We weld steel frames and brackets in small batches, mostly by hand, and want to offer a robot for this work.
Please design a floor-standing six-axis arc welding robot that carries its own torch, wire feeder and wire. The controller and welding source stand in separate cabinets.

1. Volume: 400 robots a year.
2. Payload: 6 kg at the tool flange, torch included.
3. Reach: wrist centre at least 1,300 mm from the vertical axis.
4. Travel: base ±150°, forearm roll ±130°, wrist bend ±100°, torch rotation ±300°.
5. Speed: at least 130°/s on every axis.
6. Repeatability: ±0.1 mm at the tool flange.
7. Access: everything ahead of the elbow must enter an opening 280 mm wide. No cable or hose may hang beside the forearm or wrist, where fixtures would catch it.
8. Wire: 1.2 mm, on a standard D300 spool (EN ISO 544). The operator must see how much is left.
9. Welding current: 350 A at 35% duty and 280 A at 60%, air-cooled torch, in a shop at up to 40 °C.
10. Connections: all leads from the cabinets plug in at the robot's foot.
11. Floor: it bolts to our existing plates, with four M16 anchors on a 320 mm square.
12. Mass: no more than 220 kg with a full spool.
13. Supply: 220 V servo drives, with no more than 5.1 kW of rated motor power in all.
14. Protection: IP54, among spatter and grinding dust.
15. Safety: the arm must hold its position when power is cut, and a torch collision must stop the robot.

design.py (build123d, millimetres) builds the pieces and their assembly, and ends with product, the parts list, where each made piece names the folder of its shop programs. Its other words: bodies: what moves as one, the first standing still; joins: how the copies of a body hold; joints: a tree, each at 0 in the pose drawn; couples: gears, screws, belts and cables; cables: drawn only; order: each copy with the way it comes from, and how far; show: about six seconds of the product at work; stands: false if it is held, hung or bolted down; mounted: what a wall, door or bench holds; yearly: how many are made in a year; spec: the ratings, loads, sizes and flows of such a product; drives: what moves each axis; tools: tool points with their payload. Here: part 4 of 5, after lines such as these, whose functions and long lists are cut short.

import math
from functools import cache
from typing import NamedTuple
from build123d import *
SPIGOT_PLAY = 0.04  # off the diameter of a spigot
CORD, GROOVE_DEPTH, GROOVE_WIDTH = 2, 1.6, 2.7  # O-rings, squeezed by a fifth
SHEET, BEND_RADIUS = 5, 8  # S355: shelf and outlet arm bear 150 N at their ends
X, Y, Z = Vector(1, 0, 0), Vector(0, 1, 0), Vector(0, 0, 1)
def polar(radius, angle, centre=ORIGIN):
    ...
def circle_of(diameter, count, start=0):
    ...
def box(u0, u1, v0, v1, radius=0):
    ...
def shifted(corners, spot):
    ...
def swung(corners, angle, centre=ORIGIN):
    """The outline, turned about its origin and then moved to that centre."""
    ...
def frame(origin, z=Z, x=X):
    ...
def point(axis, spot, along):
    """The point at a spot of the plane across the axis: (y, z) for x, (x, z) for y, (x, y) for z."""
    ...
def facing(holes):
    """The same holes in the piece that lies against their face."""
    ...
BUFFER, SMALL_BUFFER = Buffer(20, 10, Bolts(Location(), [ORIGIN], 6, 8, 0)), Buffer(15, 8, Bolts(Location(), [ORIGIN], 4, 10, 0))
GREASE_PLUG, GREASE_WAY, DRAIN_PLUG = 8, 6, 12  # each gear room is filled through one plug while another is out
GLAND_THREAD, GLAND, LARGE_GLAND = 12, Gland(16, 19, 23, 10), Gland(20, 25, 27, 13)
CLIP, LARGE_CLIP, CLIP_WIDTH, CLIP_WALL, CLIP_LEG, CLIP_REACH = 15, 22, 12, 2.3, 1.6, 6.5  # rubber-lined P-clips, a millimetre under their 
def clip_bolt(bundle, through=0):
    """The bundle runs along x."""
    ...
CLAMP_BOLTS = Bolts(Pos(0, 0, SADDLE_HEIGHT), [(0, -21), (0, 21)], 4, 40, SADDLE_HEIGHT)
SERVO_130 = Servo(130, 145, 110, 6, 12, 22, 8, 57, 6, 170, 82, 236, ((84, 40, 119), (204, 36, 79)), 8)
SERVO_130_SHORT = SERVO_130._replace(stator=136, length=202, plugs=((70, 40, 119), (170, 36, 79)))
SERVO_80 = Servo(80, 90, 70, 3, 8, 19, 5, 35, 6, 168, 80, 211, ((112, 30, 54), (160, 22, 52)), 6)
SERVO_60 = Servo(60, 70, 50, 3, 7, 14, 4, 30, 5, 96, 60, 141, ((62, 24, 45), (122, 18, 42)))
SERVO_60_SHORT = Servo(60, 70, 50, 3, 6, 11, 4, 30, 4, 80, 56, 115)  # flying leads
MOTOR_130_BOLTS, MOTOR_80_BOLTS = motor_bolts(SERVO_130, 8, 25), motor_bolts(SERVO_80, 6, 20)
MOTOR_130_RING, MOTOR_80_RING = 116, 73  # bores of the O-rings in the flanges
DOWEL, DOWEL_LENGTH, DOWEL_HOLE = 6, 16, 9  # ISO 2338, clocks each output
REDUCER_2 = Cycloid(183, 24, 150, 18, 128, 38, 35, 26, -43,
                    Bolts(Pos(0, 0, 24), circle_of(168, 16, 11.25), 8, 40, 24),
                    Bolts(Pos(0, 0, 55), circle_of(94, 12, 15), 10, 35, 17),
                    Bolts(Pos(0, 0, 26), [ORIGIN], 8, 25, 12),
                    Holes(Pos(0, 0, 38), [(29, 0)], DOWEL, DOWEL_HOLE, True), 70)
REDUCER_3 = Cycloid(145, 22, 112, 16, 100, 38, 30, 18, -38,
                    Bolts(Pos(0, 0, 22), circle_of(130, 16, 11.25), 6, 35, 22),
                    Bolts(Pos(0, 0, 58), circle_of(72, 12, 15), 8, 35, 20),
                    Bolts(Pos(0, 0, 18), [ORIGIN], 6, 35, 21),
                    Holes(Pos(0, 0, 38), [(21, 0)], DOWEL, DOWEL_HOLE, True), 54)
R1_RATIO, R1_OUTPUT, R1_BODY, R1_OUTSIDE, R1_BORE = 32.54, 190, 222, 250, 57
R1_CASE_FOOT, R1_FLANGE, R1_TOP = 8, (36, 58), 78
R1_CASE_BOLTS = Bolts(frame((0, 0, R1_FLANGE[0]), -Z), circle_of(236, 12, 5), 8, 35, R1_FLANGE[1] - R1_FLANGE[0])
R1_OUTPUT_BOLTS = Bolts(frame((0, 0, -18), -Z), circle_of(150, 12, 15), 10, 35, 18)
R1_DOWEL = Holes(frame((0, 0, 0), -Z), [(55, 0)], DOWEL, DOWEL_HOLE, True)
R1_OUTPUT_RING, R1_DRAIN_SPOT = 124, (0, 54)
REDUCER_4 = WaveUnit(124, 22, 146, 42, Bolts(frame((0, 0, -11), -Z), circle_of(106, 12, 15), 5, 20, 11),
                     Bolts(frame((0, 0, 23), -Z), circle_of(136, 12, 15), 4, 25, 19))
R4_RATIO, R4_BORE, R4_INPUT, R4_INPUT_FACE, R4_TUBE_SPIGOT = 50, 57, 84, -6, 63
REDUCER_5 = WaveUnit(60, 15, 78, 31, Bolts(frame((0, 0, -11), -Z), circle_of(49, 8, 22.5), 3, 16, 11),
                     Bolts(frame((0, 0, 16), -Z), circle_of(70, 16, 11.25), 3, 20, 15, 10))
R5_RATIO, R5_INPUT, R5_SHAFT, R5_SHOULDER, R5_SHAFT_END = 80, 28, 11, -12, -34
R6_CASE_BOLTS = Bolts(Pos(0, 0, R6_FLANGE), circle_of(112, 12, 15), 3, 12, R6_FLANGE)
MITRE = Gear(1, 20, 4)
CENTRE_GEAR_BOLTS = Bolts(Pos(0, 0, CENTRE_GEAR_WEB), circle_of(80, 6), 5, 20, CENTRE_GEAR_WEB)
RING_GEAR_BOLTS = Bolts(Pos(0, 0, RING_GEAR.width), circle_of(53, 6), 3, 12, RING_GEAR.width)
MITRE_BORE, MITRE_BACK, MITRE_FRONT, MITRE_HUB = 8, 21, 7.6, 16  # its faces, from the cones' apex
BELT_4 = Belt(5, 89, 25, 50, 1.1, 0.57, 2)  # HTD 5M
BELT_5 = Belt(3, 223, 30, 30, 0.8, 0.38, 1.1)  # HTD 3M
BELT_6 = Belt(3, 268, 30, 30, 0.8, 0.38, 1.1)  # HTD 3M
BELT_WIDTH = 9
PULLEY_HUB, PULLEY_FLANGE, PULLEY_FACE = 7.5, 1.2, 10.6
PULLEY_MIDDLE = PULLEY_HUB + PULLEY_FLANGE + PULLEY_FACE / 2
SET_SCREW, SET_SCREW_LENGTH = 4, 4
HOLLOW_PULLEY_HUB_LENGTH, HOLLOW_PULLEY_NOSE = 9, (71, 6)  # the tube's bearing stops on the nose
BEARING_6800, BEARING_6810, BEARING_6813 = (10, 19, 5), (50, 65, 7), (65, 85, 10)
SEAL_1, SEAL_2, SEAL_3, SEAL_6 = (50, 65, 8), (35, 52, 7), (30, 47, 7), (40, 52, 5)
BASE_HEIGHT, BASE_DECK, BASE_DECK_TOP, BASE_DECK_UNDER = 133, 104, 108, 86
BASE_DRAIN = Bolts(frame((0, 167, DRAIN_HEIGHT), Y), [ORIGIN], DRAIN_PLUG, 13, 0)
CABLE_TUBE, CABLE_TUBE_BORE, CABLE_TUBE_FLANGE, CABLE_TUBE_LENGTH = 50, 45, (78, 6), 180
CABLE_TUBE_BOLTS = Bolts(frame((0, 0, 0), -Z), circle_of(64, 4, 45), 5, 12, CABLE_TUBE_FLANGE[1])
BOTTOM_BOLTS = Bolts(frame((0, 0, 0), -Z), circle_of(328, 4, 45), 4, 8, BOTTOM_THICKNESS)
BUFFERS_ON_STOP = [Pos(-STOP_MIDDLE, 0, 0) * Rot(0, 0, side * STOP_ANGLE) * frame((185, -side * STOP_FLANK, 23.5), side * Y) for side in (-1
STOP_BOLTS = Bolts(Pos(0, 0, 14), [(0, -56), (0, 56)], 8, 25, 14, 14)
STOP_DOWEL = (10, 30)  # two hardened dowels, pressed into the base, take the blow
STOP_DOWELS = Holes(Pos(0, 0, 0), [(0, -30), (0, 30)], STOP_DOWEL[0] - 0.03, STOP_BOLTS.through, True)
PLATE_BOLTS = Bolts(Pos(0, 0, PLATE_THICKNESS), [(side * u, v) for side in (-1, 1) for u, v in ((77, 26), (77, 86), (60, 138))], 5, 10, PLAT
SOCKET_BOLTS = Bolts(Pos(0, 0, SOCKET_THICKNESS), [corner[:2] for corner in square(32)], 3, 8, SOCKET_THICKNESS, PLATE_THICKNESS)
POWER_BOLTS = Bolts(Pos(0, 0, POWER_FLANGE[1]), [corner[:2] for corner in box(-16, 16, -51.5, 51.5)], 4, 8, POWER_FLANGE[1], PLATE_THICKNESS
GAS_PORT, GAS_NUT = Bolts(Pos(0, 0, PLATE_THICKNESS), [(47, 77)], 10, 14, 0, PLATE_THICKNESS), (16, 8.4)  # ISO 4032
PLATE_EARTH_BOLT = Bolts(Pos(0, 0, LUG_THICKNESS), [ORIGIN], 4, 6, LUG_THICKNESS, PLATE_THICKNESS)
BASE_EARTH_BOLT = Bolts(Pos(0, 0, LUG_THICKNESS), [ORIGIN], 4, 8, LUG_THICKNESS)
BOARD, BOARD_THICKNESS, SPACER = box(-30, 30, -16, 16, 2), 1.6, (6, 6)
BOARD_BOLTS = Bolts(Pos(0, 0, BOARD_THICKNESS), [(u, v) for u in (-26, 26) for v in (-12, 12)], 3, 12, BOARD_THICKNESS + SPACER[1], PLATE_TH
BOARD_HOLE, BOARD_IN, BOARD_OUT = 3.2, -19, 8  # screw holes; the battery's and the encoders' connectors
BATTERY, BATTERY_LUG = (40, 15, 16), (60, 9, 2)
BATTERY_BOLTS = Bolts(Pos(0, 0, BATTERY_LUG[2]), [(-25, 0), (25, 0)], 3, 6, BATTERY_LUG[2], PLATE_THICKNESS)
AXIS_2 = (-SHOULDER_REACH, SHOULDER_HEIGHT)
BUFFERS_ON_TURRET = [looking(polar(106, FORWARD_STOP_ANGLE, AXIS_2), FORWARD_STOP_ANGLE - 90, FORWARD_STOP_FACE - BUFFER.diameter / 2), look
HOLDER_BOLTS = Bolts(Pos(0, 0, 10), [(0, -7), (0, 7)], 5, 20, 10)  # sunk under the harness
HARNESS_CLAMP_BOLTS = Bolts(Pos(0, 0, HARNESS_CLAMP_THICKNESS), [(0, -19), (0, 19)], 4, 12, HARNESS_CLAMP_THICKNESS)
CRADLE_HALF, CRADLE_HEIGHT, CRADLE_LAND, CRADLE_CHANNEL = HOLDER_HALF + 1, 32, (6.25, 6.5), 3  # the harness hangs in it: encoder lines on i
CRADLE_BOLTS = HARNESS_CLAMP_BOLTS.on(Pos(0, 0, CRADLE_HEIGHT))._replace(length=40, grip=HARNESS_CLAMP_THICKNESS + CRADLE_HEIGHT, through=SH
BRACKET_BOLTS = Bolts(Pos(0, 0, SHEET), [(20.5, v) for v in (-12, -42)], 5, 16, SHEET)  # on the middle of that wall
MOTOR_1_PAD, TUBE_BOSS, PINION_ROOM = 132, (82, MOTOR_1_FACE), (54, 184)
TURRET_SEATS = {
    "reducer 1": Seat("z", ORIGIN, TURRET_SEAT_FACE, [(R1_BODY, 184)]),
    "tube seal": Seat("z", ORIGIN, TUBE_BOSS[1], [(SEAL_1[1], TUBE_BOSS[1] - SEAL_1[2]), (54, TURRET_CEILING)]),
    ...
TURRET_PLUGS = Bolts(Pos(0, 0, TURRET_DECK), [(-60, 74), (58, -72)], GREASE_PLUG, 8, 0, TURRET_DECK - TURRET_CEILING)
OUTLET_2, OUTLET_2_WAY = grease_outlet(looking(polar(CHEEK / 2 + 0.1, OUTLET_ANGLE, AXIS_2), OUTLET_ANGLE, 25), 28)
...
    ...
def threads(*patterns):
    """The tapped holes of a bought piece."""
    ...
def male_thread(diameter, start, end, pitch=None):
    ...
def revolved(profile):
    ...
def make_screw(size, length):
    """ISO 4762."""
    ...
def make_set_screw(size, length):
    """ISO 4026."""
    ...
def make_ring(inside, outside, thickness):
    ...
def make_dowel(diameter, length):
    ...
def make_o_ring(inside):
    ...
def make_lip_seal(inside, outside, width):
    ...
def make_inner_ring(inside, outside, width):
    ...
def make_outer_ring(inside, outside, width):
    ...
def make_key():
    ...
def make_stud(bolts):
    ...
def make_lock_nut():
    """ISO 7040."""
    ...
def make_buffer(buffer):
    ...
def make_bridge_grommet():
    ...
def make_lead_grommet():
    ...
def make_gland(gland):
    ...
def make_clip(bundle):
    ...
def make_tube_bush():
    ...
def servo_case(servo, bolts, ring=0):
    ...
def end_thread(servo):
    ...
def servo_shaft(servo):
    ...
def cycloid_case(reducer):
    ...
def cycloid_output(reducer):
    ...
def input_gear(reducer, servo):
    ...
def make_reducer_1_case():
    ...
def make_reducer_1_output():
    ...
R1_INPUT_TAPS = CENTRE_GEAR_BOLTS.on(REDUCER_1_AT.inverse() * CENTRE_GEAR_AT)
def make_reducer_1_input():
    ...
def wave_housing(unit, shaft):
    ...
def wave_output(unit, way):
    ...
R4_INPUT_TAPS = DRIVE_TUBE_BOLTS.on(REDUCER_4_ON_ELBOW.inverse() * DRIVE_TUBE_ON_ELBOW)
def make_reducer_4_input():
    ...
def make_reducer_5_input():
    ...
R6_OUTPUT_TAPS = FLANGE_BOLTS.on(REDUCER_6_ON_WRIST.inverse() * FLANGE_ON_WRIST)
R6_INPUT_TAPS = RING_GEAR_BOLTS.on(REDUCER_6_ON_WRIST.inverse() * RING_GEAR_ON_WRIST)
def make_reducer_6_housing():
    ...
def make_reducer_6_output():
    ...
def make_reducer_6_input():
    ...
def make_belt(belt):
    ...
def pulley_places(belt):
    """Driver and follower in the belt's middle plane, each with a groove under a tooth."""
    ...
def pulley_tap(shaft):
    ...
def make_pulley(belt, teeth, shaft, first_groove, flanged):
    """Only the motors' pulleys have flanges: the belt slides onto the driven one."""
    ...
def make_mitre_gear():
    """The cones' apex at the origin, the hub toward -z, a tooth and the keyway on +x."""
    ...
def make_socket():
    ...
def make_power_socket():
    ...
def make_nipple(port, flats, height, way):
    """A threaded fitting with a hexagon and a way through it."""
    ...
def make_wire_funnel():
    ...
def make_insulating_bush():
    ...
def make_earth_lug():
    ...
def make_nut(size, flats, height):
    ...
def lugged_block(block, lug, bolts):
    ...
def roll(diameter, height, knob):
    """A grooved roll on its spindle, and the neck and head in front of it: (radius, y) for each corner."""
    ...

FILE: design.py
def make_wire_feeder():
    with BuildPart() as rollers:
        roll(FEED_ROLL, -FEED_ROLL / 2, [(14, -7), (14, -26, 1), (8, -26), (8, -33), (15, -33, 1), (15, -40, 2)])
        roll(PRESSURE_ROLL, PRESSURE_ROLL / 2 + 0.2, [(3, -7), (3, FEEDER_FACE - 1)])
        prism("y", PRESSURE_ARM, FEEDER_FACE, FEEDER_CHEEK)
        prism("y", box(4, 86, 34, 42, 2), FEEDER_CHEEK, FEEDER_FLOOR)  # the arm's back, over its roll
        disc(7, FEEDER_FACE - 1, FEEDER_FLOOR, "y", ARM_HINGE)
        prism("y", LEVER_POST, FEEDER_FACE + 1, FEEDER_FLOOR)
        disc(8, 4, LEVER_STEPS[0][1], centre=(LEVER_POST[0][0] + 6, LEVER_SPOT[1]))  # the swing bolt
        for flats, start, end in LEVER_STEPS:
            prism("z", shifted([(*spot, 1.5) for spot in circle_of(flats / math.cos(math.radians(22.5)), 8, 22.5)], LEVER_SPOT), start, end)
        mirror(about=Plane.YZ)
    with BuildPart() as feeder:
        prism("y", FEEDER_PLATE, FEEDER_RIM, FEEDER_BACK, edge=2)
        prism("y", box(-90, 90, 3, 50), FEEDER_RIM, FEEDER_FLOOR, CUT)
        prism("y", FEEDER_BODY, FEEDER_FACE, FEEDER_FLOOR)
        for side in (-1, 1):
            disc(FEED_ROLL + 6, FEEDER_FACE, FEEDER_FLOOR, "y", (side * ROLL_SPOT, -FEED_ROLL / 2), CUT)
            disc(PRESSURE_ROLL + 4, FEEDER_FACE, FEEDER_FLOOR, "y", (side * ROLL_SPOT, PRESSURE_ROLL / 2), CUT)
        prism("y", box(-14, 14, 0, 11, 2), FEEDER_FACE, FEEDER_FLOOR)  # the wire guide between the rolls
        disc(104, FEEDER_BACK, 48, "y", (30, 9), edge=5)  # the gear case
        turned([(0, 48), (62, 48, 4), (62, 80, 8), (40, 88, 4), (0, 88)], "y", (2, 13))  # the motor
        turned([(0, FEEDER_OUTLET), (17, FEEDER_OUTLET, 2), (17, -105, 2), (11, -100), (11, -80), (0, -80)], "x")
        disc(16, 80, FEEDER_INLET, "x", edge=1)
        add(rollers.part)
        disc(3, FEEDER_OUTLET, -ROLL_SPOT - 14, "x", mode=CUT)
        disc(3, 14 - ROLL_SPOT, ROLL_SPOT - 14, "x", mode=CUT)
        disc(3, ROLL_SPOT + 14, FEEDER_INLET, "x", mode=CUT)
        tap(FEEDER_BOLTS)
    return feeder.part


# ---------------------------------------------------------------- Torch
def make_insulating_flange():
    diameter, thickness = INSULATOR
    with BuildPart() as flange:
        disc(diameter, 0, thickness, edge=1)
        disc(FLANGE_RECESS[0] - SPIGOT_PLAY, -MOUNT_SPIGOT, 0)
        disc(INSULATOR_BORE, -MOUNT_SPIGOT, thickness, mode=CUT)
        drill(counterbore(TOOL_BOLTS, thickness - TOOL_BOLTS.grip), clearance(TOOL_BOLTS), facing(TOOL_DOWEL._replace(diameter=TOOL_PIN[0] + 0.1, depth=TOOL_PIN[2] + 1)))
        tap(MOUNT_BOLTS)
    return flange.part


def make_collision_mount():
    face = INSULATOR[1]
    with BuildPart() as mount:
        turned([(0, face - MOUNT_SPIGOT), (spigot(INSULATOR_BORE), face - MOUNT_SPIGOT), (spigot(INSULATOR_BORE), face), *MOUNT, (0, MOUNT[-1][1])])
        disc(NECK, NECK_SOCKET, MOUNT[-1][1], mode=CUT)
        disc(NECK / 2, 0, NECK_SOCKET, mode=CUT)
        drill(counterbore(MOUNT_BOLTS, 60), clearance(MOUNT_BOLTS))
    return mount.part


def make_torch_neck():
    with BuildPart() as neck:
        with BuildLine(Plane.XZ):
            Line((0, NECK_SOCKET), (0, NECK_STRAIGHT))
            bend = CenterArc((NECK_BEND, NECK_STRAIGHT), NECK_BEND, 180, -NECK_ANGLE)
            PolarLine(bend @ 1, NECK_RUN, direction=bend % 1)
        with BuildSketch(Plane.XY.offset(NECK_SOCKET)):
            Circle(NECK / 2)
            Circle(NECK / 4, mode=CUT)
        sweep()
    return neck.part


def make_neck_clamp():
    diameter, start, end = NECK_CLAMP
    with BuildPart() as clamp:
        disc(diameter, start, end, edge=1)
        prism("z", box(0, 22, -2, 12, 3), start + 1, end - 1)
        disc(NECK, start, end, mode=CUT)
        disc(5, 9, 12, "y", (16, (start + end) / 2), CUT)
    return clamp.part


def make_gas_nozzle():
    return revolved([(NECK / 2 - 1, 0), (NOZZLE / 2, 0), (NOZZLE / 2, 44), (NOZZLE / 2 - 0.4, 45), (NOZZLE / 2, 46), (NOZZLE / 2, NOZZLE_LENGTH - 14), (NOZZLE_MOUTH / 2, NOZZLE_LENGTH),
                     (NOZZLE_MOUTH / 2 - 1.5, NOZZLE_LENGTH), (NECK / 2 - 1, NOZZLE_LENGTH - 14)])


def make_contact_tip():
    """With its gas diffuser."""
    return revolved([(0.7, 0), (NECK / 2 - 1, 0), (NECK / 2 - 1, 30), (5.5, 32), (5.5, 58), (4, 60), (4, NOZZLE_LENGTH - 8), (2.5, NOZZLE_LENGTH - 2), (0.7, NOZZLE_LENGTH - 2)])


# ---------------------------------------------------------------- Wire spool and its hub
SPOOL_FRONT = SPOOL_BACK + SPOOL_WIDTH

def make_spool():
    rim, barrel, recess, floor = SPOOL / 2, SPOOL_BARREL / 2, SPOOL_RECESS[0] / 2, SPOOL_FRONT - SPOOL_RECESS[1]
    (rib, ribs), pin = SPOOL_RIBS, polar(DRIVE_PIN[0], DRIVE_PIN_ANGLE)
    with BuildPart() as spool:
        turned([(SPOOL_BORE / 2, SPOOL_BACK), (rim, SPOOL_BACK, 1), (rim, SPOOL_BACK + 4, 1), (barrel, SPOOL_BACK + 4), (barrel, SPOOL_FRONT - 4), (rim, SPOOL_FRONT - 4, 1), (rim, SPOOL_FRONT, 1),
                (recess + 3, SPOOL_FRONT), (recess + 3, SPOOL_FRONT - 3), (recess - 3, SPOOL_FRONT - 3), (recess - 3, floor, 3), (32, floor), (32, SPOOL_FRONT), (SPOOL_BORE / 2, SPOOL_FRONT)])
        for k in range(ribs):
            prism("z", swung(box(SPOOL_BORE / 2 + 2, recess, -rib / 2, rib / 2), DRIVE_PIN_ANGLE + 30 + 360 * k / ribs), floor, floor + 14)
        disc(DRIVE_PIN[1] + 8, floor, floor + 14, centre=pin)
        disc(DRIVE_PIN[1] + 1, SPOOL_BACK, SPOOL_FRONT, centre=pin, mode=CUT)
    return spool.part


def make_spool_hub():
    with BuildPart() as hub:
        turned([(SPINDLE / 2, SPINDLE_SHOULDER), (55, SPINDLE_SHOULDER), (55, SPOOL_BACK), (HUB / 2, SPOOL_BACK), (HUB / 2, HUB_END), (HUB_BORE / 2, HUB_END), (HUB_BORE / 2, HUB_WEB), (SPINDLE / 2, HUB_WEB)])
        disc(DRIVE_PIN[1], SPOOL_BACK, SPOOL_BACK + 20, centre=polar(DRIVE_PIN[0], DRIVE_PIN_ANGLE))
    return hub.part


def make_hub_nut():
    """A star of six hollow flanks on a round washer."""
    corners, height, thread = HUB_NUT
    star = [(*polar(corners / 2 * (0.78 if k % 2 else 1.03), 15 + 30 * k), 24 if k % 2 else 3) for k in range(12)]
    with BuildPart() as nut:
        disc(corners - 6, 0, 3)
        prism("z", star, 0, height)
        prism("z", inset(star, 2), thread, height, CUT)
        disc(HUB, 0, height, mode=CUT)
    return nut.part


# ================================================================ Where each screw and small piece sits
FLANGE_AT = WRIST_AT * FLANGE_ON_WRIST
SHELF_AT = ELBOW_AT * SHELF_ON_ELBOW
FEEDER_AT = SHELF_AT * FEEDER_ON_SHELF
PORT_AT = SPOOL_AT * PORT_ON_OUTLET
REDUCER_3_AT, MOTOR_3_AT = ELBOW_AT * REDUCER_3_ON_ELBOW, ELBOW_AT * MOTOR_3_ON_ELBOW
REDUCER_4_AT, MOTOR_4_AT = ELBOW_AT * REDUCER_4_ON_ELBOW, ELBOW_AT * MOTOR_4_ON_ELBOW
REDUCER_5_AT, MOTOR_5_AT = WRIST_AT * REDUCER_5_ON_WRIST, WRIST_AT * MOTOR_5_ON_FOREARM
REDUCER_6_AT, MOTOR_6_AT = WRIST_AT * REDUCER_6_ON_WRIST, WRIST_AT * MOTOR_6_ON_FOREARM
OUTPUT_2_AT, OUTPUT_3_AT = ARM_AT * OUTPUT_2_ON_ARM, ARM_AT * OUTPUT_3_ON_ARM
DRIVE_TUBE_AT, TRUNNION_AT = ELBOW_AT * DRIVE_TUBE_ON_ELBOW, WRIST_AT * TRUNNION_ON_WRIST
BEVEL_SHAFT_AT, PINION_SHAFT_AT = WRIST_AT * BEVEL_SHAFT_ON_WRIST, WRIST_AT * PINION_SHAFT_ON_WRIST
BELT_4_AT, BELT_5_AT, BELT_6_AT = ELBOW_AT * BELT_4_ON_ELBOW, WRIST_AT * BELT_5_ON_FOREARM, WRIST_AT * BELT_6_ON_FOREARM
HOLLOW_PULLEY_AT = DRIVE_TUBE_AT * Pos(0, 0, DRIVE_TUBE_SHOULDER) * Rot(0, 0, pulley_places(BELT_4)[1].orientation.Z)


def keyed(belt, end, belt_place, shaft, shaft_place, turn=0):
    """A pulley, its keyway on the shaft's key: belt, teeth, bore, the angle from there to a groove, whether it has flanges, and its place."""
    teeth, meshed = (belt.driver, belt.follower)[end], Plane(belt_place * pulley_places(belt)[end] * Rot(turn, 0, 0) * Pos(0, 0, -PULLEY_MIDDLE))
    seat = Plane(meshed.origin, x_dir=Plane(shaft_place).x_dir, z_dir=meshed.z_dir)
    return belt, teeth, shaft, math.degrees(math.atan2(meshed.x_dir.dot(seat.y_dir), meshed.x_dir.dot(seat.x_dir))) % (360 / teeth), end == 0, seat.location


PULLEYS = {
    "Motor 4 pulley": keyed(BELT_4, 0, BELT_4_AT, SERVO_60.shaft, MOTOR_4_AT),
    "Motor 5 pulley": keyed(BELT_5, 0, BELT_5_AT, SERVO_60_SHORT.shaft, MOTOR_5_AT),
    "Reducer 5 pulley": keyed(BELT_5, 1, BELT_5_AT, R5_SHAFT, REDUCER_5_AT),
    "Motor 6 pulley": keyed(BELT_6, 0, BELT_6_AT, SERVO_60_SHORT.shaft, MOTOR_6_AT),
    "Bevel shaft pulley": keyed(BELT_6, 1, BELT_6_AT, BEVEL_PULLEY_SEAT[0], BEVEL_SHAFT_AT, 180),  # hub outward: the belt pulls close to the bearing
}
SET_SCREWS = [*(place * Rot(0, 0, 90) * frame((spigot(shaft) + SET_SCREW_LENGTH, 0, PULLEY_HUB / 2), X, Y) for _, _, shaft, *_, place in PULLEYS.values()),
              *(HOLLOW_PULLEY_AT * Rot(0, 0, angle) * frame((DRIVE_TUBE_SEAT + SET_SCREW_LENGTH, 0, HOLLOW_PULLEY_HUB_LENGTH / 2), X, Y) for angle in (0, 90))]
CAP_AT, JUNCTION_AT, ZERO_AT = WRIST_AT * Pos(*TOWER_SPOT, TOWER_TOP), ELBOW_AT * JUNCTION_ON_ELBOW, WRIST_AT * ZERO_ON_FOREARM
GREASE_PLUGS = [place for plugs in (TURRET_PLUGS, OUTLET_2, *(plug.on(ARM_AT) for plug in ARM_PLUGS), OUTLET_3.on(ELBOW_AT), *(plug.on(WRIST_AT) for plug in WRIST_PLUGS), CAP_PLUG.on(CAP_AT))
                for place in plugs.places()]
BUFFERS = [*BUFFERS_ON_TURRET, *(ELBOW_AT * place for place in BUFFERS_ON_ELBOW)]
SADDLES = [BASE_CLAMP_AT, *(ARM_AT * place for place in CLAMPS_ON_ARM)]
GLANDS = [ELBOW_AT * ELBOW_GLANDS["encoder"].place, *(JUNCTION_AT * port.place for port in JUNCTION_GLANDS)]
LEAD_GROMMETS = [JUNCTION_AT * hole.place for hole in LEAD_HOLES]
FEEDER_WASHERS = [place * Pos(0, 0, -WASHER_6[2]) for place in FEEDER_BOLTS.on(FEEDER_AT).places()]
SMALL_BEARINGS = [TRUNNION_AT * Pos(0, 0, -TRUNNION_SPIGOT), TRUNNION_AT * Pos(0, 0, TRUNNION_LENGTH - SMALL_WIDTH),
                  PINION_SHAFT_AT * Pos(0, 0, -MITRE_BACK - SMALL_WIDTH), PINION_SHAFT_AT * Pos(0, 0, LOWER_BEARING)]
TRUNNION_BEARING_AT = TRUNNION_AT * Pos(0, 0, TRUNNION_COLLAR[1])
TUBE_BEARING_AT = ELBOW_AT * CASE_COVER_ON_ELBOW * Pos(*AXIS_4)
RING_RISE = GROOVE_DEPTH - CORD / 2  # an O-ring's middle lies so far inside its face
DOWELS = [place * Pos(0, 0, -DOWEL_LENGTH / 2) for holes in (R1_DOWEL.on(REDUCER_1_AT), REDUCER_2.dowel.on(OUTPUT_2_AT), REDUCER_3.dowel.on(OUTPUT_3_AT), CASE_DOWELS.on(ELBOW_AT * CASE_COVER_ON_ELBOW))
          for place in holes.places()]

SCREWS = {  # what they fasten: the body that carries them, and their pattern in place
    "reducer 1 output": ("base", R1_OUTPUT_BOLTS.on(REDUCER_1_AT)),
    "cable tube": ("base", CABLE_TUBE_BOLTS.on(CABLE_TUBE_AT)),
    "stop block": ("base", STOP_BOLTS.on(STOP_AT)),
    "connector plate": ("base", PLATE_BOLTS.on(PLATE_AT)),
    "power socket": ("base", POWER_BOLTS.on(PLATE_AT * POWER_ON_PLATE)),
    **{f"{name} socket": ("base", SOCKET_BOLTS.on(PLATE_AT * place)) for name, place in SOCKETS_ON_PLATE.items()},
    "base saddle": ("base", CLAMP_BOLTS.on(BASE_CLAMP_AT)),
    "base clip": ("base", clip_bolt(CLIP).on(BASE_CLIP_AT)),
    "bottom plate": ("base", BOTTOM_BOLTS.on(BOTTOM_AT)),
    "plate earth": ("base", PLATE_EARTH_BOLT.on(PLATE_AT * EARTH_ON_PLATE)),
    "base earth": ("base", BASE_EARTH_BOLT.on(EARTH_ON_BASE)),
    "board": ("base", BOARD_BOLTS.on(PLATE_AT * BOARD_ON_PLATE)),
    "battery": ("base", BATTERY_BOLTS.on(PLATE_AT * BATTERY_ON_PLATE)),
    "reducer 1 case": ("turret", R1_CASE_BOLTS.on(REDUCER_1_AT)),
    "centre gear": ("centre gear", CENTRE_GEAR_BOLTS.on(CENTRE_GEAR_AT)),
    "pinion": ("rotor 1", PINION_1_BOLT.on(ROTOR_1_AT)),
    "motor 1": ("turret", MOTOR_130_BOLTS.on(MOTOR_1_AT)),
    "motor 2": ("turret", MOTOR_130_BOLTS.on(MOTOR_2_AT)),
    "reducer 2 case": ("turret", REDUCER_2.case_bolts.on(REDUCER_2_AT)),
    "input gear 2": ("rotor 2", REDUCER_2.end_bolt.on(REDUCER_2_AT)),
    "harness holder": ("turret", HOLDER_BOLTS.on(HOLDER_AT)),
    "harness clamp": ("turret", HARNESS_CLAMP_BOLTS.on(HOLDER_AT * CLAMP_ON_HOLDER)),
    "harness bracket": ("turret", BRACKET_BOLTS.on(BRACKET_AT)),
    "harness cradle": ("turret", CRADLE_BOLTS.on(CRADLE_AT)),
    "post": ("turret", POST_BOLTS.on(POST_AT)),
    "outlet arm": ("turret", OUTLET_BOLT.on(POST_AT)),
    "spindle": ("turret", SPINDLE_BOLT.on(SPOOL_AT)),
    "guard": ("turret", GUARD_BOLTS.on(SPOOL_AT)),
    "reducer 2 output": ("upper arm", REDUCER_2.output_bolts.on(OUTPUT_2_AT)),
    "reducer 3 output": ("upper arm", REDUCER_3.output_bolts.on(OUTPUT_3_AT)),
    "arm cover": ("upper arm", ARM_COVER_BOLTS.on(ARM_AT)),
    **{f"arm saddle {k}": ("upper arm", ARM_CLAMP_BOLTS.on(ARM_AT * place)) for k, place in enumerate(CLAMPS_ON_ARM)},
    "reducer 3 case": ("elbow", REDUCER_3.case_bolts.on(REDUCER_3_AT)),
    "input gear 3": ("rotor 3", REDUCER_3.end_bolt.on(REDUCER_3_AT)),
    "motor 3": ("elbow", MOTOR_80_BOLTS.on(MOTOR_3_AT)),
    "motor 4": ("elbow", MOTOR_4_BOLTS.on(MOTOR_4_AT)),
    "reducer 4 housing": ("elbow", REDUCER_4.fixed_bolts.on(REDUCER_4_AT)),
    "drive tube": ("drive tube", DRIVE_TUBE_BOLTS.on(DRIVE_TUBE_AT)),
    "belt case": ("elbow", CASE_COVER_BOLTS.on(ELBOW_AT * CASE_COVER_ON_ELBOW)),
    "terminals": ("elbow", TERMINAL_BOLTS.on(ELBOW_AT * TERMINALS_ON_ELBOW)),
    "encoder strip": ("elbow", ENCODER_BOLTS.on(ELBOW_AT * ENCODERS_ON_ELBOW)),
    "junction box": ("elbow", JUNCTION_BOLTS.on(JUNCTION_AT)),
    "shelf": ("elbow", SHELF_BOLTS.on(SHELF_AT)),
    "shelf clip": ("elbow", SHELF_CLIP_BOLT.on(SHELF_AT)),
    "feeder": ("elbow", FEEDER_BOLTS.on(FEEDER_AT)),
    "reducer 4 output": ("forearm", REDUCER_4.output_bolts.on(REDUCER_4_AT)),
    "motor 5": ("forearm", WRIST_MOTOR_BOLTS.on(MOTOR_5_AT)),
    "motor 6": ("forearm", WRIST_MOTOR_BOLTS.on(MOTOR_6_AT)),
    "motor 5 plate": ("forearm", MOTOR_PLATE_BOLTS.on(MOTOR_5_AT)),
    "motor 6 plate": ("forearm", MOTOR_PLATE_BOLTS.on(MOTOR_6_AT)),
    "carrier": ("forearm", CARRIER_BOLTS.on(WRIST_AT * CARRIER_ON_FOREARM)),
    "reducer 5 housing": ("forearm", REDUCER_5.fixed_bolts.on(REDUCER_5_AT)),
    "retainer": ("forearm", RETAINER_BOLTS.on(WRIST_AT * RETAINER_ON_FOREARM)),
    "left cover": ("forearm", cover_bolts(-1).on(WRIST_AT * COVERS_ON_FOREARM[-1])),
    "right cover": ("forearm", cover_bolts(1).on(WRIST_AT * COVERS_ON_FOREARM[1])),
    "zero plate": ("forearm", ZERO_BOLT.on(ZERO_AT)),
    "reducer 5 output": ("wrist", REDUCER_5.output_bolts.on(REDUCER_5_AT)),
    "trunnion": ("wrist", TRUNNION_BOLTS.on(TRUNNION_AT)),
    "reducer 6 housing": ("wrist", R6_CASE_BOLTS.on(REDUCER_6_AT)),
    "bevel shaft": ("bevel shaft", MITRE_BOLT.on(BEVEL_SHAFT_AT)),
    "pinion shaft": ("pinion shaft", MITRE_BOLT.on(PINION_SHAFT_AT)),
    "ring gear": ("ring gear", RING_GEAR_BOLTS.on(WRIST_AT * RING_GEAR_ON_WRIST)),
    "tool flange": ("flange", FLANGE_BOLTS.on(FLANGE_AT)),
    "insulating flange": ("flange", TOOL_BOLTS.on(FLANGE_AT)),
    "torch": ("flange", MOUNT_BOLTS.on(FLANGE_AT)),
}


def screws(size, length):
    return [place * make_screw(size, length) for _, bolts in SCREWS.values() if (bolts.size, bolts.length) == (size, length) for place in bolts.places()]


def screw_names(purpose):
    bolts, before = SCREWS[purpose][1], 0
    for name, (_, other) in SCREWS.items():
        if name == purpose:
            return [f"Screw M{bolts.size}x{bolts.length}-{before + k + 1}" for k in range(len(bolts.spots))]
        before += len(other.spots) * ((other.size, other.length) == (bolts.size, bolts.length))


def pulley(name):
    return PULLEYS[name][-1] * make_pulley(*PULLEYS[name][:-1])


if __name__ == "__main__":
    wrist_motor, wrist_shaft = servo_case(SERVO_60_SHORT, WRIST_MOTOR_BOLTS), servo_shaft(SERVO_60_SHORT)
    socket, motor_plate, mitre_gear, key, saddle = make_socket(), make_motor_plate(), make_mitre_gear(), make_key(), make_harness_saddle()
    lead_grommet, gland, clip, tube_bush = make_lead_grommet(), make_gland(GLAND), make_clip(CLIP), make_tube_bush()
    buffer, small_buffer = make_buffer(BUFFER), make_buffer(SMALL_BUFFER)
    small_inner, small_outer = make_inner_ring(*BEARING_6800), make_outer_ring(*BEARING_6800)
    assembly = Compound(children=[
        Location() * make_base(),  # Base-1
        CABLE_TUBE_AT * make_cable_tube(),  # Cable tube-1
        Pos(0, 0, BASE_DECK_UNDER + RING_RISE) * make_o_ring(CABLE_TUBE),  # Cable tube O-ring-1
        STOP_AT * make_stop_block(),  # Stop block-1
        *[place * Pos(0, 0, -STOP_DOWELS.depth) * make_dowel(*STOP_DOWEL) for place in STOP_DOWELS.on(STOP_AT).places()],  # Stop dowel
        *[STOP_AT * place * small_buffer for place in BUFFERS_ON_STOP],  # Small buffer
        *[place * buffer for place in BUFFERS],  # Buffer
        *[place * tube_bush for place in TUBE_BUSHES_AT],  # Tube bush
        BASE_CLIP_AT * clip,  # Cable clip-1
        BOTTOM_AT * make_bottom_plate(),  # Bottom plate-1
        BASE_DRAIN.place * Pos(0, 0, -0.5) * make_set_screw(DRAIN_PLUG, DRAIN_PLUG),  # Drain plug-1
        PLATE_AT * make_connector_plate(),  # Connector plate-1
        PLATE_AT * POWER_ON_PLATE * make_power_socket(),  # Power socket-1
        PLATE_AT * SOCKETS_ON_PLATE["encoder"] * socket,  # Encoder socket-1
        PLATE_AT * SOCKETS_ON_PLATE["welding"] * socket,  # Welding socket-1
        PLATE_AT * SOCKETS_ON_PLATE["feeder"] * socket,  # Feeder socket-1
        PLATE_AT * GAS_PORT.places()[0] * make_nipple(GAS_PORT, 14, 22, 5),  # Gas coupling-1
        PLATE_AT * Pos(*GAS_PORT.spots[0], -GAS_NUT[1]) * make_nut(GAS_PORT.size, *GAS_NUT),  # Gas nut-1

        *[place * make_earth_lug() for place in (PLATE_AT * EARTH_ON_PLATE, EARTH_ON_BASE)],  # Earth lug
        PLATE_AT * BOARD_ON_PLATE * make_battery_board(),  # Battery board-1
        *[PLATE_AT * BOARD_ON_PLATE * Pos(*spot, -SPACER[1]) * make_ring(BOARD_HOLE, *SPACER) for spot in BOARD_BOLTS.spots],  # Board spacer
        PLATE_AT * BATTERY_ON_PLATE * lugged_block(BATTERY, BATTERY_LUG, BATTERY_BOLTS),  # Encoder battery-1
        REDUCER_1_AT * make_reducer_1_case(),  # Reducer 1 case-1
        REDUCER_1_AT * make_reducer_1_output(),  # Reducer 1 output-1
        REDUCER_1_AT * make_reducer_1_input(),  # Reducer 1 input-1
        REDUCER_1_AT * Pos(0, 0, R1_TOP - 10) * make_o_ring(R1_BODY - 3),  # Case 1 O-ring-1
        REDUCER_1_AT * Pos(0, 0, RING_RISE) * make_o_ring(R1_OUTPUT_RING),  # Output 1 O-ring-1
        *[place * make_dowel(DOWEL, DOWEL_LENGTH) for place in DOWELS],  # Dowel
        CENTRE_GEAR_AT * make_centre_gear(),  # Centre gear-1
        Location() * make_turret(),  # Turret-1
        Pos(0, 0, TUBE_BOSS[1]) * Rot(180, 0, 0) * make_lip_seal(*SEAL_1),  # Cable tube seal-1
        MOTOR_1_AT * servo_case(SERVO_130_SHORT, MOTOR_130_BOLTS, MOTOR_130_RING),  # Motor 1-1
        ROTOR_1_AT * servo_shaft(SERVO_130_SHORT),  # Motor 1 shaft-1
        MOTOR_2_AT * servo_case(SERVO_130, MOTOR_130_BOLTS, MOTOR_130_RING),  # Motor 2-1
        MOTOR_2_AT * servo_shaft(SERVO_130),  # Motor 2 shaft-1
        *[place * Pos(0, 0, -RING_RISE) * make_o_ring(MOTOR_130_RING) for place in (MOTOR_1_AT, MOTOR_2_AT)],  # Large motor O-ring
        ROTOR_1_AT * Pos(0, 0, SERVO_130.shoulder) * make_motor_pinion(),  # Motor pinion-1
        PINION_1_BOLT.on(ROTOR_1_AT).places()[0] * Pos(0, 0, -WASHER_8[2]) * make_ring(*WASHER_8),  # End washer-1
        *[place * saddle for place in SADDLES],  # Harness saddle
        HOLDER_AT * make_harness_holder(),  # Harness holder-1
        BRACKET_AT * make_harness_bracket(),  # Harness bracket-1
        CRADLE_AT * make_harness_cradle(),  # Harness cradle-1
        *[place * make_harness_clamp() for place in (HOLDER_AT * CLAMP_ON_HOLDER, CRADLE_AT * Pos(0, 0, CRADLE_HEIGHT))],  # Harness clamp
        REDUCER_2_AT * cycloid_case(REDUCER_2),  # Reducer 2 case-1
        OUTPUT_2_AT * cycloid_output(REDUCER_2),  # Reducer 2 output-1
        REDUCER_2_AT * input_gear(REDUCER_2, SERVO_130),  # Reducer 2 input gear-1
        REDUCER_2_AT * Pos(0, 0, -REDUCER_2.spigot_length / 2) * make_o_ring(REDUCER_2.spigot - 3),  # Case 2 O-ring-1
        OUTPUT_2_AT * Pos(0, 0, REDUCER_2.output_face - RING_RISE) * make_o_ring(REDUCER_2.output_ring),  # Output 2 O-ring-1
        frame(point("y", AXIS_2, TURRET_SEATS["reducer 2"].steps[1][1]), Y) * make_lip_seal(*SEAL_2),  # Input 2 seal-1
        ARM_AT * make_upper_arm(),  # Upper arm-1
        ARM_AT * COVER_ON_ARM * make_arm_cover(),  # Arm cover-1
        REDUCER_3_AT * cycloid_case(REDUCER_3),  # Reducer 3 case-1
        OUTPUT_3_AT * cycloid_output(REDUCER_3),  # Reducer 3 output-1
        REDUCER_3_AT * input_gear(REDUCER_3, SERVO_80),  # Reducer 3 input gear-1
        REDUCER_3_AT * Pos(0, 0, -REDUCER_3.spigot_length / 2) * make_o_ring(REDUCER_3.spigot - 3),  # Case 3 O-ring-1
        OUTPUT_3_AT * Pos(0, 0, REDUCER_3.output_face - RING_RISE) * make_o_ring(REDUCER_3.output_ring),  # Output 3 O-ring-1
        ELBOW_AT * frame((0, ELBOW_SEATS["reducer 3"].steps[1][1], 0), Y) * make_lip_seal(*SEAL_3),  # Input 3 seal-1
        ELBOW_AT * make_elbow_housing(),  # Elbow housing-1
        MOTOR_3_AT * servo_case(SERVO_80, MOTOR_80_BOLTS, MOTOR_80_RING),  # Motor 3-1
        MOTOR_3_AT * servo_shaft(SERVO_80),  # Motor 3 shaft-1
        MOTOR_3_AT * Pos(0, 0, -RING_RISE) * make_o_ring(MOTOR_80_RING),  # Motor 3 O-ring-1
        ELBOW_AT * ELBOW_GLANDS["power"].place * make_gland(LARGE_GLAND),  # Large cable gland-1
        *[place * gland for place in GLANDS],  # Cable gland
        *[place * lead_grommet for place in LEAD_GROMMETS],  # Lead grommet
        MOTOR_4_AT * servo_case(SERVO_60, MOTOR_4_BOLTS._replace(grip=SERVO_60.flange)),  # Motor 4-1
        MOTOR_4_AT * servo_shaft(SERVO_60),  # Motor 4 shaft-1
        MOTOR_4_AT * Pos(0, 0, ELBOW_WALL) * make_nut_plate(),  # Nut plate-1
        pulley("Motor 4 pulley"),  # Motor 4 pulley-1
        BELT_4_AT * make_belt(BELT_4),  # Belt 4-1
        HOLLOW_PULLEY_AT * make_hollow_pulley(),  # Hollow pulley-1
        DRIVE_TUBE_AT * make_drive_tube(),  # Drive tube-1
        TUBE_BEARING_AT * make_inner_ring(*BEARING_6813),  # Tube bearing inner ring-1
        TUBE_BEARING_AT * make_outer_ring(*BEARING_6813),  # Tube bearing outer ring-1
        ELBOW_AT * CASE_COVER_ON_ELBOW * make_belt_case_cover(),  # Belt case cover-1
        ELBOW_AT * TERMINALS_ON_ELBOW * lugged_block(TERMINALS, TERMINAL_LUG, TERMINAL_BOLTS),  # Terminal strip-1
        ELBOW_AT * ENCODERS_ON_ELBOW * lugged_block(ENCODER_STRIP, ENCODER_LUG, ENCODER_BOLTS),  # Encoder strip-1
        JUNCTION_AT * make_junction_box(),  # Junction box-1
        REDUCER_4_AT * wave_housing(REDUCER_4, R4_INPUT),  # Reducer 4 housing-1
        REDUCER_4_AT * wave_output(REDUCER_4, R4_BORE),  # Reducer 4 output-1
        REDUCER_4_AT * make_reducer_4_input(),  # Reducer 4 wave generator-1
        WRIST_AT * make_forearm(),  # Forearm-1
        WRIST_AT * LINER_ON_FOREARM * make_liner(),  # Liner-1
        WRIST_AT * COVERS_ON_FOREARM[-1] * make_left_belt_cover(),  # Left belt cover-1
        WRIST_AT * COVERS_ON_FOREARM[1] * make_right_belt_cover(),  # Right belt cover-1
        WRIST_AT * Pos(0, 0, BRIDGE_FLOOR[0]) * make_bridge_grommet(),  # Bridge grommet-1
        ZERO_AT * make_zero_plate(),  # Zero plate-1
        ZERO_AT * ZERO_DOWEL_HOLE.places()[0] * Pos(0, 0, ZERO_THICKNESS - ZERO_DOWEL[1]) * make_dowel(*ZERO_DOWEL),  # Zero dowel-1
        *[place * wrist_motor for place in (MOTOR_5_AT, MOTOR_6_AT)],  # Wrist motor
        *[place * wrist_shaft for place in (MOTOR_5_AT, MOTOR_6_AT)],  # Wrist motor shaft
        *[place * motor_plate for place in (MOTOR_5_AT, MOTOR_6_AT)],  # Motor plate
        pulley("Motor 5 pulley"),  # Motor 5 pulley-1
        pulley("Reducer 5 pulley"),  # Reducer 5 pulley-1
        pulley("Motor 6 pulley"),  # Motor 6 pulley-1
        pulley("Bevel shaft pulley"),  # Bevel shaft pulley-1
        BELT_5_AT * make_belt(BELT_5),  # Belt 5-1
        BELT_6_AT * make_belt(BELT_6),  # Belt 6-1
        WRIST_AT * CARRIER_ON_FOREARM * make_reducer_carrier(),  # Reducer carrier-1
        REDUCER_5_AT * wave_housing(REDUCER_5, R5_INPUT),  # Reducer 5 housing-1
        REDUCER_5_AT * wave_output(REDUCER_5, 0),  # Reducer 5 output-1
        REDUCER_5_AT * make_reducer_5_input(),  # Reducer 5 wave generator-1
        TRUNNION_BEARING_AT * make_inner_ring(*BEARING_6810),  # Trunnion bearing inner ring-1
        TRUNNION_BEARING_AT * make_outer_ring(*BEARING_6810),  # Trunnion bearing outer ring-1
        WRIST_AT * RETAINER_ON_FOREARM * make_bearing_retainer(),  # Bearing retainer-1
        WRIST_AT * make_wrist_housing(),  # Wrist housing-1
        TRUNNION_AT * make_trunnion(),  # Trunnion-1
        BEVEL_SHAFT_AT * make_bevel_shaft(),  # Bevel shaft-1
        PINION_SHAFT_AT * make_pinion_shaft(),  # Pinion shaft-1
        *[place * mitre_gear for place in (BEVEL_SHAFT_AT, PINION_SHAFT_AT)],  # Mitre gear
        *[place * key for place in (BEVEL_SHAFT_AT * KEY_ON_SHAFT, PINION_SHAFT_AT * KEY_ON_SHAFT, BEVEL_SHAFT_AT * PULLEY_KEY_ON_SHAFT)],  # Key
        *[place * Pos(0, 0, -MITRE_FRONT) * make_ring(*WASHER_3) for place in (BEVEL_SHAFT_AT, PINION_SHAFT_AT)],  # Washer M3
        *[place * small_inner for place in SMALL_BEARINGS],  # Shaft bearing inner ring
        *[place * small_outer for place in SMALL_BEARINGS],  # Shaft bearing outer ring
        CAP_AT * make_tower_cap(),  # Tower cap-1
        WRIST_AT * RING_GEAR_ON_WRIST * make_ring_gear(),  # Ring gear-1
        REDUCER_6_AT * make_reducer_6_housing(),  # Reducer 6 housing-1
        REDUCER_6_AT * make_reducer_6_output(),  # Reducer 6 output-1
        REDUCER_6_AT * make_reducer_6_input(),  # Reducer 6 wave generator-1
        WRIST_AT * frame((0, 0, WRIST_SEATS["reducer 6"].steps[2][1]), -Z) * make_lip_seal(*SEAL_6),  # Flange seal-1
        FLANGE_AT * make_tool_flange(),  # Tool flange-1
        FLANGE_AT * Pos(0, 0, -FLANGE_LENGTH) * make_cable_sleeve(),  # Cable sleeve-1
        FLANGE_AT * TOOL_DOWEL.places()[0] * Pos(0, 0, TOOL_PIN[2] - TOOL_PIN[1]) * make_dowel(*TOOL_PIN[:2]),  # Tool dowel-1
        FLANGE_AT * make_insulating_flange(),  # Insulating flange-1
        FLANGE_AT * make_collision_mount(),  # Collision mount-1
        FLANGE_AT * NECK_ON_FLANGE * make_torch_neck(),  # Torch neck-1
        FLANGE_AT * make_neck_clamp(),  # Neck clamp-1
        FLANGE_AT * NOZZLE_ON_FLANGE * make_gas_nozzle(),  # Gas nozzle-1
        FLANGE_AT * NOZZLE_ON_FLANGE * make_contact_tip(),  # Contact tip-1
        SHELF_AT * make_feeder_shelf(),  # Feeder shelf-1
        FEEDER_AT * Pos(0, 0, -FEEDER_DROP) * make_feeder_pad(),  # Feeder pad-1
        FEEDER_AT * make_wire_feeder(),  # Wire feeder-1
        *[place * make_insulating_bush() for place in FEEDER_WASHERS],  # Insulating bush
        *[place * make_ring(*WASHER_6) for place in FEEDER_WASHERS],  # Washer M6
        SHELF_AT * CLIP_ON_SHELF * make_clip(LARGE_CLIP),  # Large cable clip-1
        POST_AT * make_spool_post(),  # Spool post-1
        SPOOL_AT * make_outlet_arm(),  # Outlet arm-1
        SPOOL_AT * make_spindle(),  # Spindle-1
        SPOOL_AT * make_spool_hub(),  # Spool hub-1
        SPOOL_AT * Pos(0, 0, SPINDLE_END) * make_ring(*KEEPER_WASHER),  # Keeper washer-1
        SPOOL_AT * Pos(0, 0, SPINDLE_END + KEEPER_WASHER[2]) * make_nut(DRAG_STUD.size, *KEEPER_NUT),  # Keeper nut-1
        SPOOL_AT * Pos(0, 0, HUB_WEB) * make_ring(*FRICTION_WASHER),  # Friction washer-1
        SPOOL_AT * Pos(0, 0, HUB_WEB + FRICTION_WASHER[2]) * make_drag_spring(),  # Drag spring-1
        SPOOL_AT * Pos(0, 0, SPRING_END) * make_ring(*HUB_WASHER),  # Hub washer-1
        SPOOL_AT * DRAG_STUD.place * make_stud(DRAG_STUD),  # Drag stud-1
        SPOOL_AT * Pos(0, 0, SPRING_END + HUB_WASHER[2]) * make_lock_nut(),  # Drag nut-1
        SPOOL_AT * make_spool(),  # Spool-1
        SPOOL_AT * Pos(0, 0, SPOOL_BACK + 4) * make_ring(SPOOL_BARREL, COIL, SPOOL_WIDTH - 8),  # Wire coil-1
        SPOOL_AT * Pos(0, 0, SPOOL_FRONT) * make_hub_nut(),  # Hub nut-1
        SPOOL_AT * make_spool_guard(),  # Spool guard-1
        SPOOL_AT * make_guard_back(),  # Guard back-1
        *[SPOOL_AT * Pos(*spot, SHEET) * make_ring(*GUARD_SPACER) for spot in GUARD_BOLTS.spots],  # Guard spacer
        PORT_AT * make_nipple(CONDUIT_PORT, *CONDUIT_FITTING),  # Conduit fitting-1
        PORT_AT * Pos(0, 0, -SHEET) * make_wire_funnel(),  # Wire funnel-1
        *[place * make_set_screw(SET_SCREW, SET_SCREW_LENGTH) for place in SET_SCREWS],  # Set screw
        *[place * Pos(0, 0, -0.5) * make_set_screw(GREASE_PLUG, 8) for place in GREASE_PLUGS],  # Grease plug
        *screws(3, 6),  # Screw M3x6
        *screws(3, 8),  # Screw M3x8
        *screws(3, 10),  # Screw M3x10
        *screws(3, 12),  # Screw M3x12
        *screws(3, 16),  # Screw M3x16
        *screws(3, 20),  # Screw M3x20
        *screws(3, 25),  # Screw M3x25
        *screws(4, 6),  # Screw M4x6
        *screws(4, 8),  # Screw M4x8
        *screws(4, 10),  # Screw M4x10
        *screws(4, 12),  # Screw M4x12
        *screws(4, 20),  # Screw M4x20
        *screws(4, 25),  # Screw M4x25
        *screws(4, 40),  # Screw M4x40
        *screws(5, 10),  # Screw M5x10
        *screws(5, 12),  # Screw M5x12
        *screws(5, 16),  # Screw M5x16
        *screws(5, 20),  # Screw M5x20
        *screws(5, 30),  # Screw M5x30
        *screws(6, 12),  # Screw M6x12
        *screws(6, 16),  # Screw M6x16
        *screws(6, 20),  # Screw M6x20
        *screws(6, 35),  # Screw M6x35
        *screws(8, 20),  # Screw M8x20
        *screws(8, 25),  # Screw M8x25
        *screws(8, 30),  # Screw M8x30
        *screws(8, 35),  # Screw M8x35
        *screws(8, 40),  # Screw M8x40
        *screws(10, 35),  # Screw M10x35
        *screws(12, 40),  # Screw M12x40
    ])

# ================================================================ The product
ORANGE, DARK_GREY, BLACK = "#ff6a1e paint", "#4b4b4d paint", "#262628 paint"
IRON, CAST_ALLOY, ALLOY, SHEET_STEEL, GEAR_STEEL, SHAFT_STEEL = "ductile iron", "aluminium A356", "aluminium 6061-T6", "steel DC01", "case-hardening steel 16MnCr5", "steel C45"
BRACKET_STEEL = "structural steel S355"
MADE = {
    "Base": (IRON, DARK_GREY), "Turret": (IRON, ORANGE), "Upper arm": (CAST_ALLOY, ORANGE), "Elbow housing": (CAST_ALLOY, ORANGE), "Forearm": (CAST_ALLOY, ORANGE),
    "Wrist housing": (CAST_ALLOY, ORANGE), "Left belt cover": (CAST_ALLOY, ORANGE), "Right belt cover": (CAST_ALLOY, ORANGE),
    "Cable tube": (SHAFT_STEEL, "blackened steel"), "Motor pinion": (GEAR_STEEL, "bright steel"), "Centre gear": (GEAR_STEEL, "bright steel"), "Ring gear": (GEAR_STEEL, "bright steel"),
    "Pinion shaft": ("alloy steel 42CrMo4", "bright steel"), "Bevel shaft": ("alloy steel 42CrMo4", "bright steel"), "Drive tube": (SHAFT_STEEL, "blackened steel"),
    "Hollow pulley": (ALLOY, "aluminium"), "Liner": (ALLOY, "aluminium"), "Reducer carrier": (ALLOY, "aluminium"), "Trunnion": (SHAFT_STEEL, "blackened steel"),
    "Tower cap": (ALLOY, ORANGE), "Tool flange": (SHAFT_STEEL, "blackened steel"), "Cable sleeve": ("acetal (POM)", "black plastic"),
    "Spindle": (SHAFT_STEEL, "zinc steel"), "Drag spring": ("spring steel", "bright steel"),
    "Belt case cover": (ALLOY, ORANGE), "Junction box": (ALLOY, BLACK), "Stop block": (SHAFT_STEEL, BLACK),
    "Harness saddle": ("acetal (POM)", "black plastic"), "Spool post": ("mild steel S235", BLACK),
    "Connector plate": (SHEET_STEEL, DARK_GREY), "Arm cover": ("aluminium 5052-H32", ORANGE), "Motor plate": ("mild steel S235", "zinc steel"), "Bearing retainer": (SHEET_STEEL, "zinc steel"),
    "Zero plate": (SHEET_STEEL, BLACK), "Feeder shelf": (BRACKET_STEEL, BLACK), "Outlet arm": (BRACKET_STEEL, BLACK),
    "Feeder pad": ("acetal (POM)", "black plastic"), "Spool guard": ("PC", "clear"), "Battery board": ("FR4", "green plastic"), "Nut plate": ("mild steel S235", "zinc steel"),
    "Guard back": ("PC", "clear"), "Harness holder": (ALLOY, BLACK), "Harness clamp": ("mild steel S235", BLACK),
    "Harness bracket": (BRACKET_STEEL, BLACK), "Harness cradle": ("acetal (POM)", "black plastic"), "Bottom plate": (SHEET_STEEL, "zinc steel"),
}


def bought(name, material, finish, grams, tapped=None):
    return {"bought": name, "material": material, "finish": finish, "grams": grams, **({"threads": tapped} if tapped else {})}


def steel_part(name, grams, tapped=None, finish="bright steel"):
    return bought(name, "alloy steel", finish, grams, tapped)


def motor(piece, name, case_grams, rotor_grams, shaft_taps=None, top=5000):
    name = f"AC servo motor {name}, 220 V, rated 3000 rpm, top {top}, with 24 V brake and 17-bit multi-turn encoder"
    return {piece: bought(name, "aluminium", "#303032 paint", case_grams), f"{piece} shaft": steel_part(name, rotor_grams, shaft_taps)}


def buffer_part(buffer, grams):
    stud = buffer.stud
    return bought(f"polyurethane stop buffer {buffer.diameter} x {buffer.height}, 90 Shore A, on a steel disc with stud M{stud.size} x {stud.length}", "TPU", "black rubber", grams, male_thread(stud.size, 0, -stud.length))


def gland_part(gland, thinnest, grams):
    return bought(f"screw-in cable gland M{gland.thread} x 1.5 without locknut, for cables of {thinnest} to {gland.cable} mm, IP68", "PA6", "black plastic", grams, male_thread(gland.thread, 0, -GLAND_THREAD))


def clip_part(bundle, grams):
    return bought(f"cushioned P-clip for a bundle of {bundle} mm, {CLIP_WIDTH} wide, M5", "steel", "zinc steel", grams)


def bearing(piece, name, grams):
    return {f"{piece} {ring} ring": bought(name, "bearing steel", "bright steel", grams / 2) for ring in ("inner", "outer")}


def o_ring(inside):
    return {"bought": f"ORING {inside}x{CORD}", "material": "rubber NBR"}


def lip_seal(sizes, grams):
    return bought("radial shaft seal {} x {} x {}, NBR".format(*sizes), "rubber NBR", "black rubber", grams)


def timing_belt(belt, grams):
    return {**bought(f"timing belt round-tooth {belt.pitch} mm, {BELT_WIDTH} wide, endless, {belt.pitch * belt.teeth} long, {belt.teeth} teeth", "rubber", "black rubber", grams), "flexible": True}


UNIT_1 = "hollow cycloidal reducer 50C with centre input, 32.54 to 1, 490 N m, bore 57"
UNIT_2, UNIT_3 = "cycloidal reducer 60N with input gear, 121 to 1, 600 N m", "cycloidal reducer 25N with input gear, 81 to 1, 245 N m"
UNIT_4, UNIT_5 = "strain wave reducer, large hollow unit 32, 50 to 1, 43 N m, bore 57", "strain wave reducer, input shaft unit 17, 80 to 1, 22 N m"

UNIT_6 = "strain wave reducer, large hollow unit 25, 30 to 1, 27 N m, bore 40"
TORCH = "robot MIG torch 350 A, air cooled, 22 degree neck, with collision sensor and an endless rotary joint for current and gas"
WIRE_SPOOL = "welding wire ER70S-6, 1.2 mm, on spool D300"
BOUGHT = {
    **motor("Motor 1", "1.3 kW 4.1 N m, frame 130", 6000, 1600, threads(end_thread(SERVO_130))),
    **motor("Motor 2", "2 kW 6.4 N m, frame 130", 7400, 2200, threads(end_thread(SERVO_130))),
    **motor("Motor 3", "1 kW 3.2 N m, frame 80", 3100, 800, threads(end_thread(SERVO_80))),
    **motor("Motor 4", "400 W 1.27 N m, frame 60", 1450, 350),
    **motor("Wrist motor", "200 W 0.64 N m, frame 60", 1050, 250, top=6000),
    "Reducer 1 case": steel_part(UNIT_1, 5800), "Reducer 1 output": steel_part(UNIT_1, 7900, threads(R1_OUTPUT_BOLTS)), "Reducer 1 input": steel_part(UNIT_1, 900, threads(R1_INPUT_TAPS)),
    "Reducer 2 case": steel_part(UNIT_2, 3600, None, "blackened steel"), "Reducer 2 output": steel_part(UNIT_2, 4900, threads(REDUCER_2.output_bolts), "blackened steel"),
    "Reducer 2 input gear": steel_part(UNIT_2, 300),
    "Reducer 3 case": steel_part(UNIT_3, 1700, None, "blackened steel"), "Reducer 3 output": steel_part(UNIT_3, 2400, threads(REDUCER_3.output_bolts), "blackened steel"),
    "Reducer 3 input gear": steel_part(UNIT_3, 200),
    "Reducer 4 housing": steel_part(UNIT_4, 1200, threads(REDUCER_4.fixed_bolts)), "Reducer 4 output": steel_part(UNIT_4, 900),
    "Reducer 4 wave generator": steel_part(UNIT_4, 500, threads(R4_INPUT_TAPS)),
    "Reducer 5 housing": steel_part(UNIT_5, 300, threads(REDUCER_5.fixed_bolts)), "Reducer 5 output": steel_part(UNIT_5, 300), "Reducer 5 wave generator": steel_part(UNIT_5, 120),
    "Reducer 6 housing": steel_part(UNIT_6, 700, None, "blackened steel"), "Reducer 6 output": steel_part(UNIT_6, 450, threads(R6_OUTPUT_TAPS), "blackened steel"),
    "Reducer 6 wave generator": steel_part(UNIT_6, 180, threads(R6_INPUT_TAPS)),
    **bearing("Tube bearing", "ball bearing 6813-2RS, 65 x 85 x 10", 126), **bearing("Trunnion bearing", "ball bearing 6810-2RS, 50 x 65 x 7", 52),
    **{f"Shaft bearing {ring} ring": bought("ball bearing 6800-2RS, 10 x 19 x 5", "bearing steel", "bright steel", grams)  # its seals keep the mitre gears' grease from belt 6
       for ring, grams in (("inner", 1.9), ("outer", 3.6))},
    **{name: bought(f"timing pulley HTD {belt.pitch}M, {teeth} teeth, {BELT_WIDTH} mm belt, {'flanged' if flanged else 'plain'}, bore {shaft} with keyway", "aluminium 6061", "aluminium", round(teeth * belt.pitch / 3.5), threads(pulley_tap(shaft)))
       for name, (belt, teeth, shaft, _, flanged, _) in PULLEYS.items()},
    "Belt 4": timing_belt(BELT_4, 15), "Belt 5": timing_belt(BELT_5, 13), "Belt 6": timing_belt(BELT_6, 16),
    "Mitre gear": steel_part(f"mitre gear module 1, {MITRE.teeth} teeth, bore 8 with keyway, hardened", 16), "Key": steel_part("parallel key DIN6885 A 2 x 2 x 8, steel C45", 0.2),
    "Cable tube seal": lip_seal(SEAL_1, 16), "Input 2 seal": lip_seal(SEAL_2, 12), "Input 3 seal": lip_seal(SEAL_3, 10), "Flange seal": lip_seal(SEAL_6, 7),
    "Case 1 O-ring": o_ring(R1_BODY - 3), "Case 2 O-ring": o_ring(REDUCER_2.spigot - 3), "Case 3 O-ring": o_ring(REDUCER_3.spigot - 3), "Output 1 O-ring": o_ring(R1_OUTPUT_RING),
    "Output 2 O-ring": o_ring(REDUCER_2.output_ring), "Output 3 O-ring": o_ring(REDUCER_3.output_ring), "Large motor O-ring": o_ring(MOTOR_130_RING), "Motor 3 O-ring": o_ring(MOTOR_80_RING),
    "Cable tube O-ring": o_ring(CABLE_TUBE),
    "Dowel": {"bought": f"ISO2338 {DOWEL}x{DOWEL_LENGTH}"}, "Tool dowel": {"bought": "ISO2338 {}x{}".format(*TOOL_PIN)}, "Zero dowel": {"bought": "ISO2338 {}x{}".format(*ZERO_DOWEL)},
    "Stop dowel": steel_part("hardened dowel pin {} m6 x {}, steel, ISO 8734".format(*STOP_DOWEL), 18), "Buffer": buffer_part(BUFFER, 10), "Small buffer": buffer_part(SMALL_BUFFER, 5),
    "Washer M6": steel_part("large or penny washer ISO7093 M6, 18 x 1.6, zinc steel", 2.8, None, "zinc steel"), "Drain plug": {"bought": f"ISO4026 M{DRAIN_PLUG}x{DRAIN_PLUG}"},
    "Washer M3": steel_part("large washer ISO7093 M3", 0.3), "End washer": steel_part("shaft end washer 8.4 x 30 x 3", 15),
    "Set screw": {"bought": f"ISO4026 M{SET_SCREW}x{SET_SCREW_LENGTH}"}, "Grease plug": {"bought": f"ISO4026 M{GREASE_PLUG}x8"},
    **{f"Screw M{bolts.size}x{bolts.length}": {"bought": f"ISO4762 M{bolts.size}x{bolts.length}", "finish": "blackened steel"} for _, bolts in SCREWS.values()},
    "Bridge grommet": bought("split sealing grommet for a slot 30 x 18, for two cables of 8", "rubber EPDM", "black rubber", 6),
    "Lead grommet": bought("sealing grommet for a hole of 10, cable 5 to 7 mm, IP67", "rubber EPDM", "black rubber", 0.8),
    "Cable gland": gland_part(GLAND, 4.5, 7), "Large cable gland": gland_part(LARGE_GLAND, 7, 12), "Cable clip": clip_part(CLIP, 9), "Large cable clip": clip_part(LARGE_CLIP, 12),
    "Tube bush": bought("push-in cable protection bush for a bore of 45", "PA6", "black plastic", 7),
    "Power socket": bought("heavy-duty socket, size 16B, keyed, leading earth, 500 V: 6 poles of 40 A, 20 of 16 A, 8 of 10 A", "aluminium", "#8a8d8f paint", 260),
    "Encoder socket": bought("circular flange socket, keyed, 26 poles, shielded, 5 A", "aluminium", "#3c4034 paint", 60),
    "Welding socket": bought("insulated welding cable flange socket 50-70, 400 A", "brass", "black plastic", 110),
    "Feeder socket": bought("circular flange socket, keyed, 10 poles, 10 A", "aluminium", "#3c4034 paint", 55),
    "Gas coupling": bought("gas bulkhead coupling M10, 10 bar", "brass", "brass", 22, male_thread(GAS_PORT.size, 0, -GAS_PORT.length)),
    "Gas nut": {"bought": f"ISO4032 M{GAS_PORT.size}"}, "Earth lug": bought("earth ring terminal M4 with toothed face, 2.5 mm2", "copper", "bright steel", 2),
    "Board spacer": bought("spacer sleeve 3.2 x 6 x 6", "PA6", "white plastic", 0.2),
    "Encoder battery": bought("lithium primary battery pack 3.6 V 1.2 Ah, fused, with lugs and plug", "ABS", "black plastic", 16),
    "Terminal strip": bought("plug-in terminal strip, keyed, two rows of 12 poles, 5.08 mm pitch, 320 V 16 A", "PA6 V0", "green plastic", 36),
    "Encoder strip": bought("plug-in terminal strip in a shield, keyed, two rows of 12 poles, 2.54 mm pitch, 4 A", "PA6 V0", "green plastic", 10),
    "Insulating flange": bought("torch's insulating flange 100 x 14, with steel thread inserts M5", "phenolic laminate", "aluminium", 150, threads(MOUNT_BOLTS)),
    "Collision mount": bought(TORCH, "aluminium", "aluminium", 1000), "Torch neck": bought(TORCH, "copper", "black plastic", 240), "Neck clamp": bought(TORCH, "brass", "#e6d488 plastic", 50),
    "Gas nozzle": bought(TORCH, "copper", "#d4d4d2 paint", 90), "Contact tip": bought(TORCH, "copper", "copper", 80),
    "Wire feeder": bought("four-roll wire feeder 24 V 80 W, with gas valve", "aluminium", "aluminium", 3750, threads(FEEDER_BOLTS)),
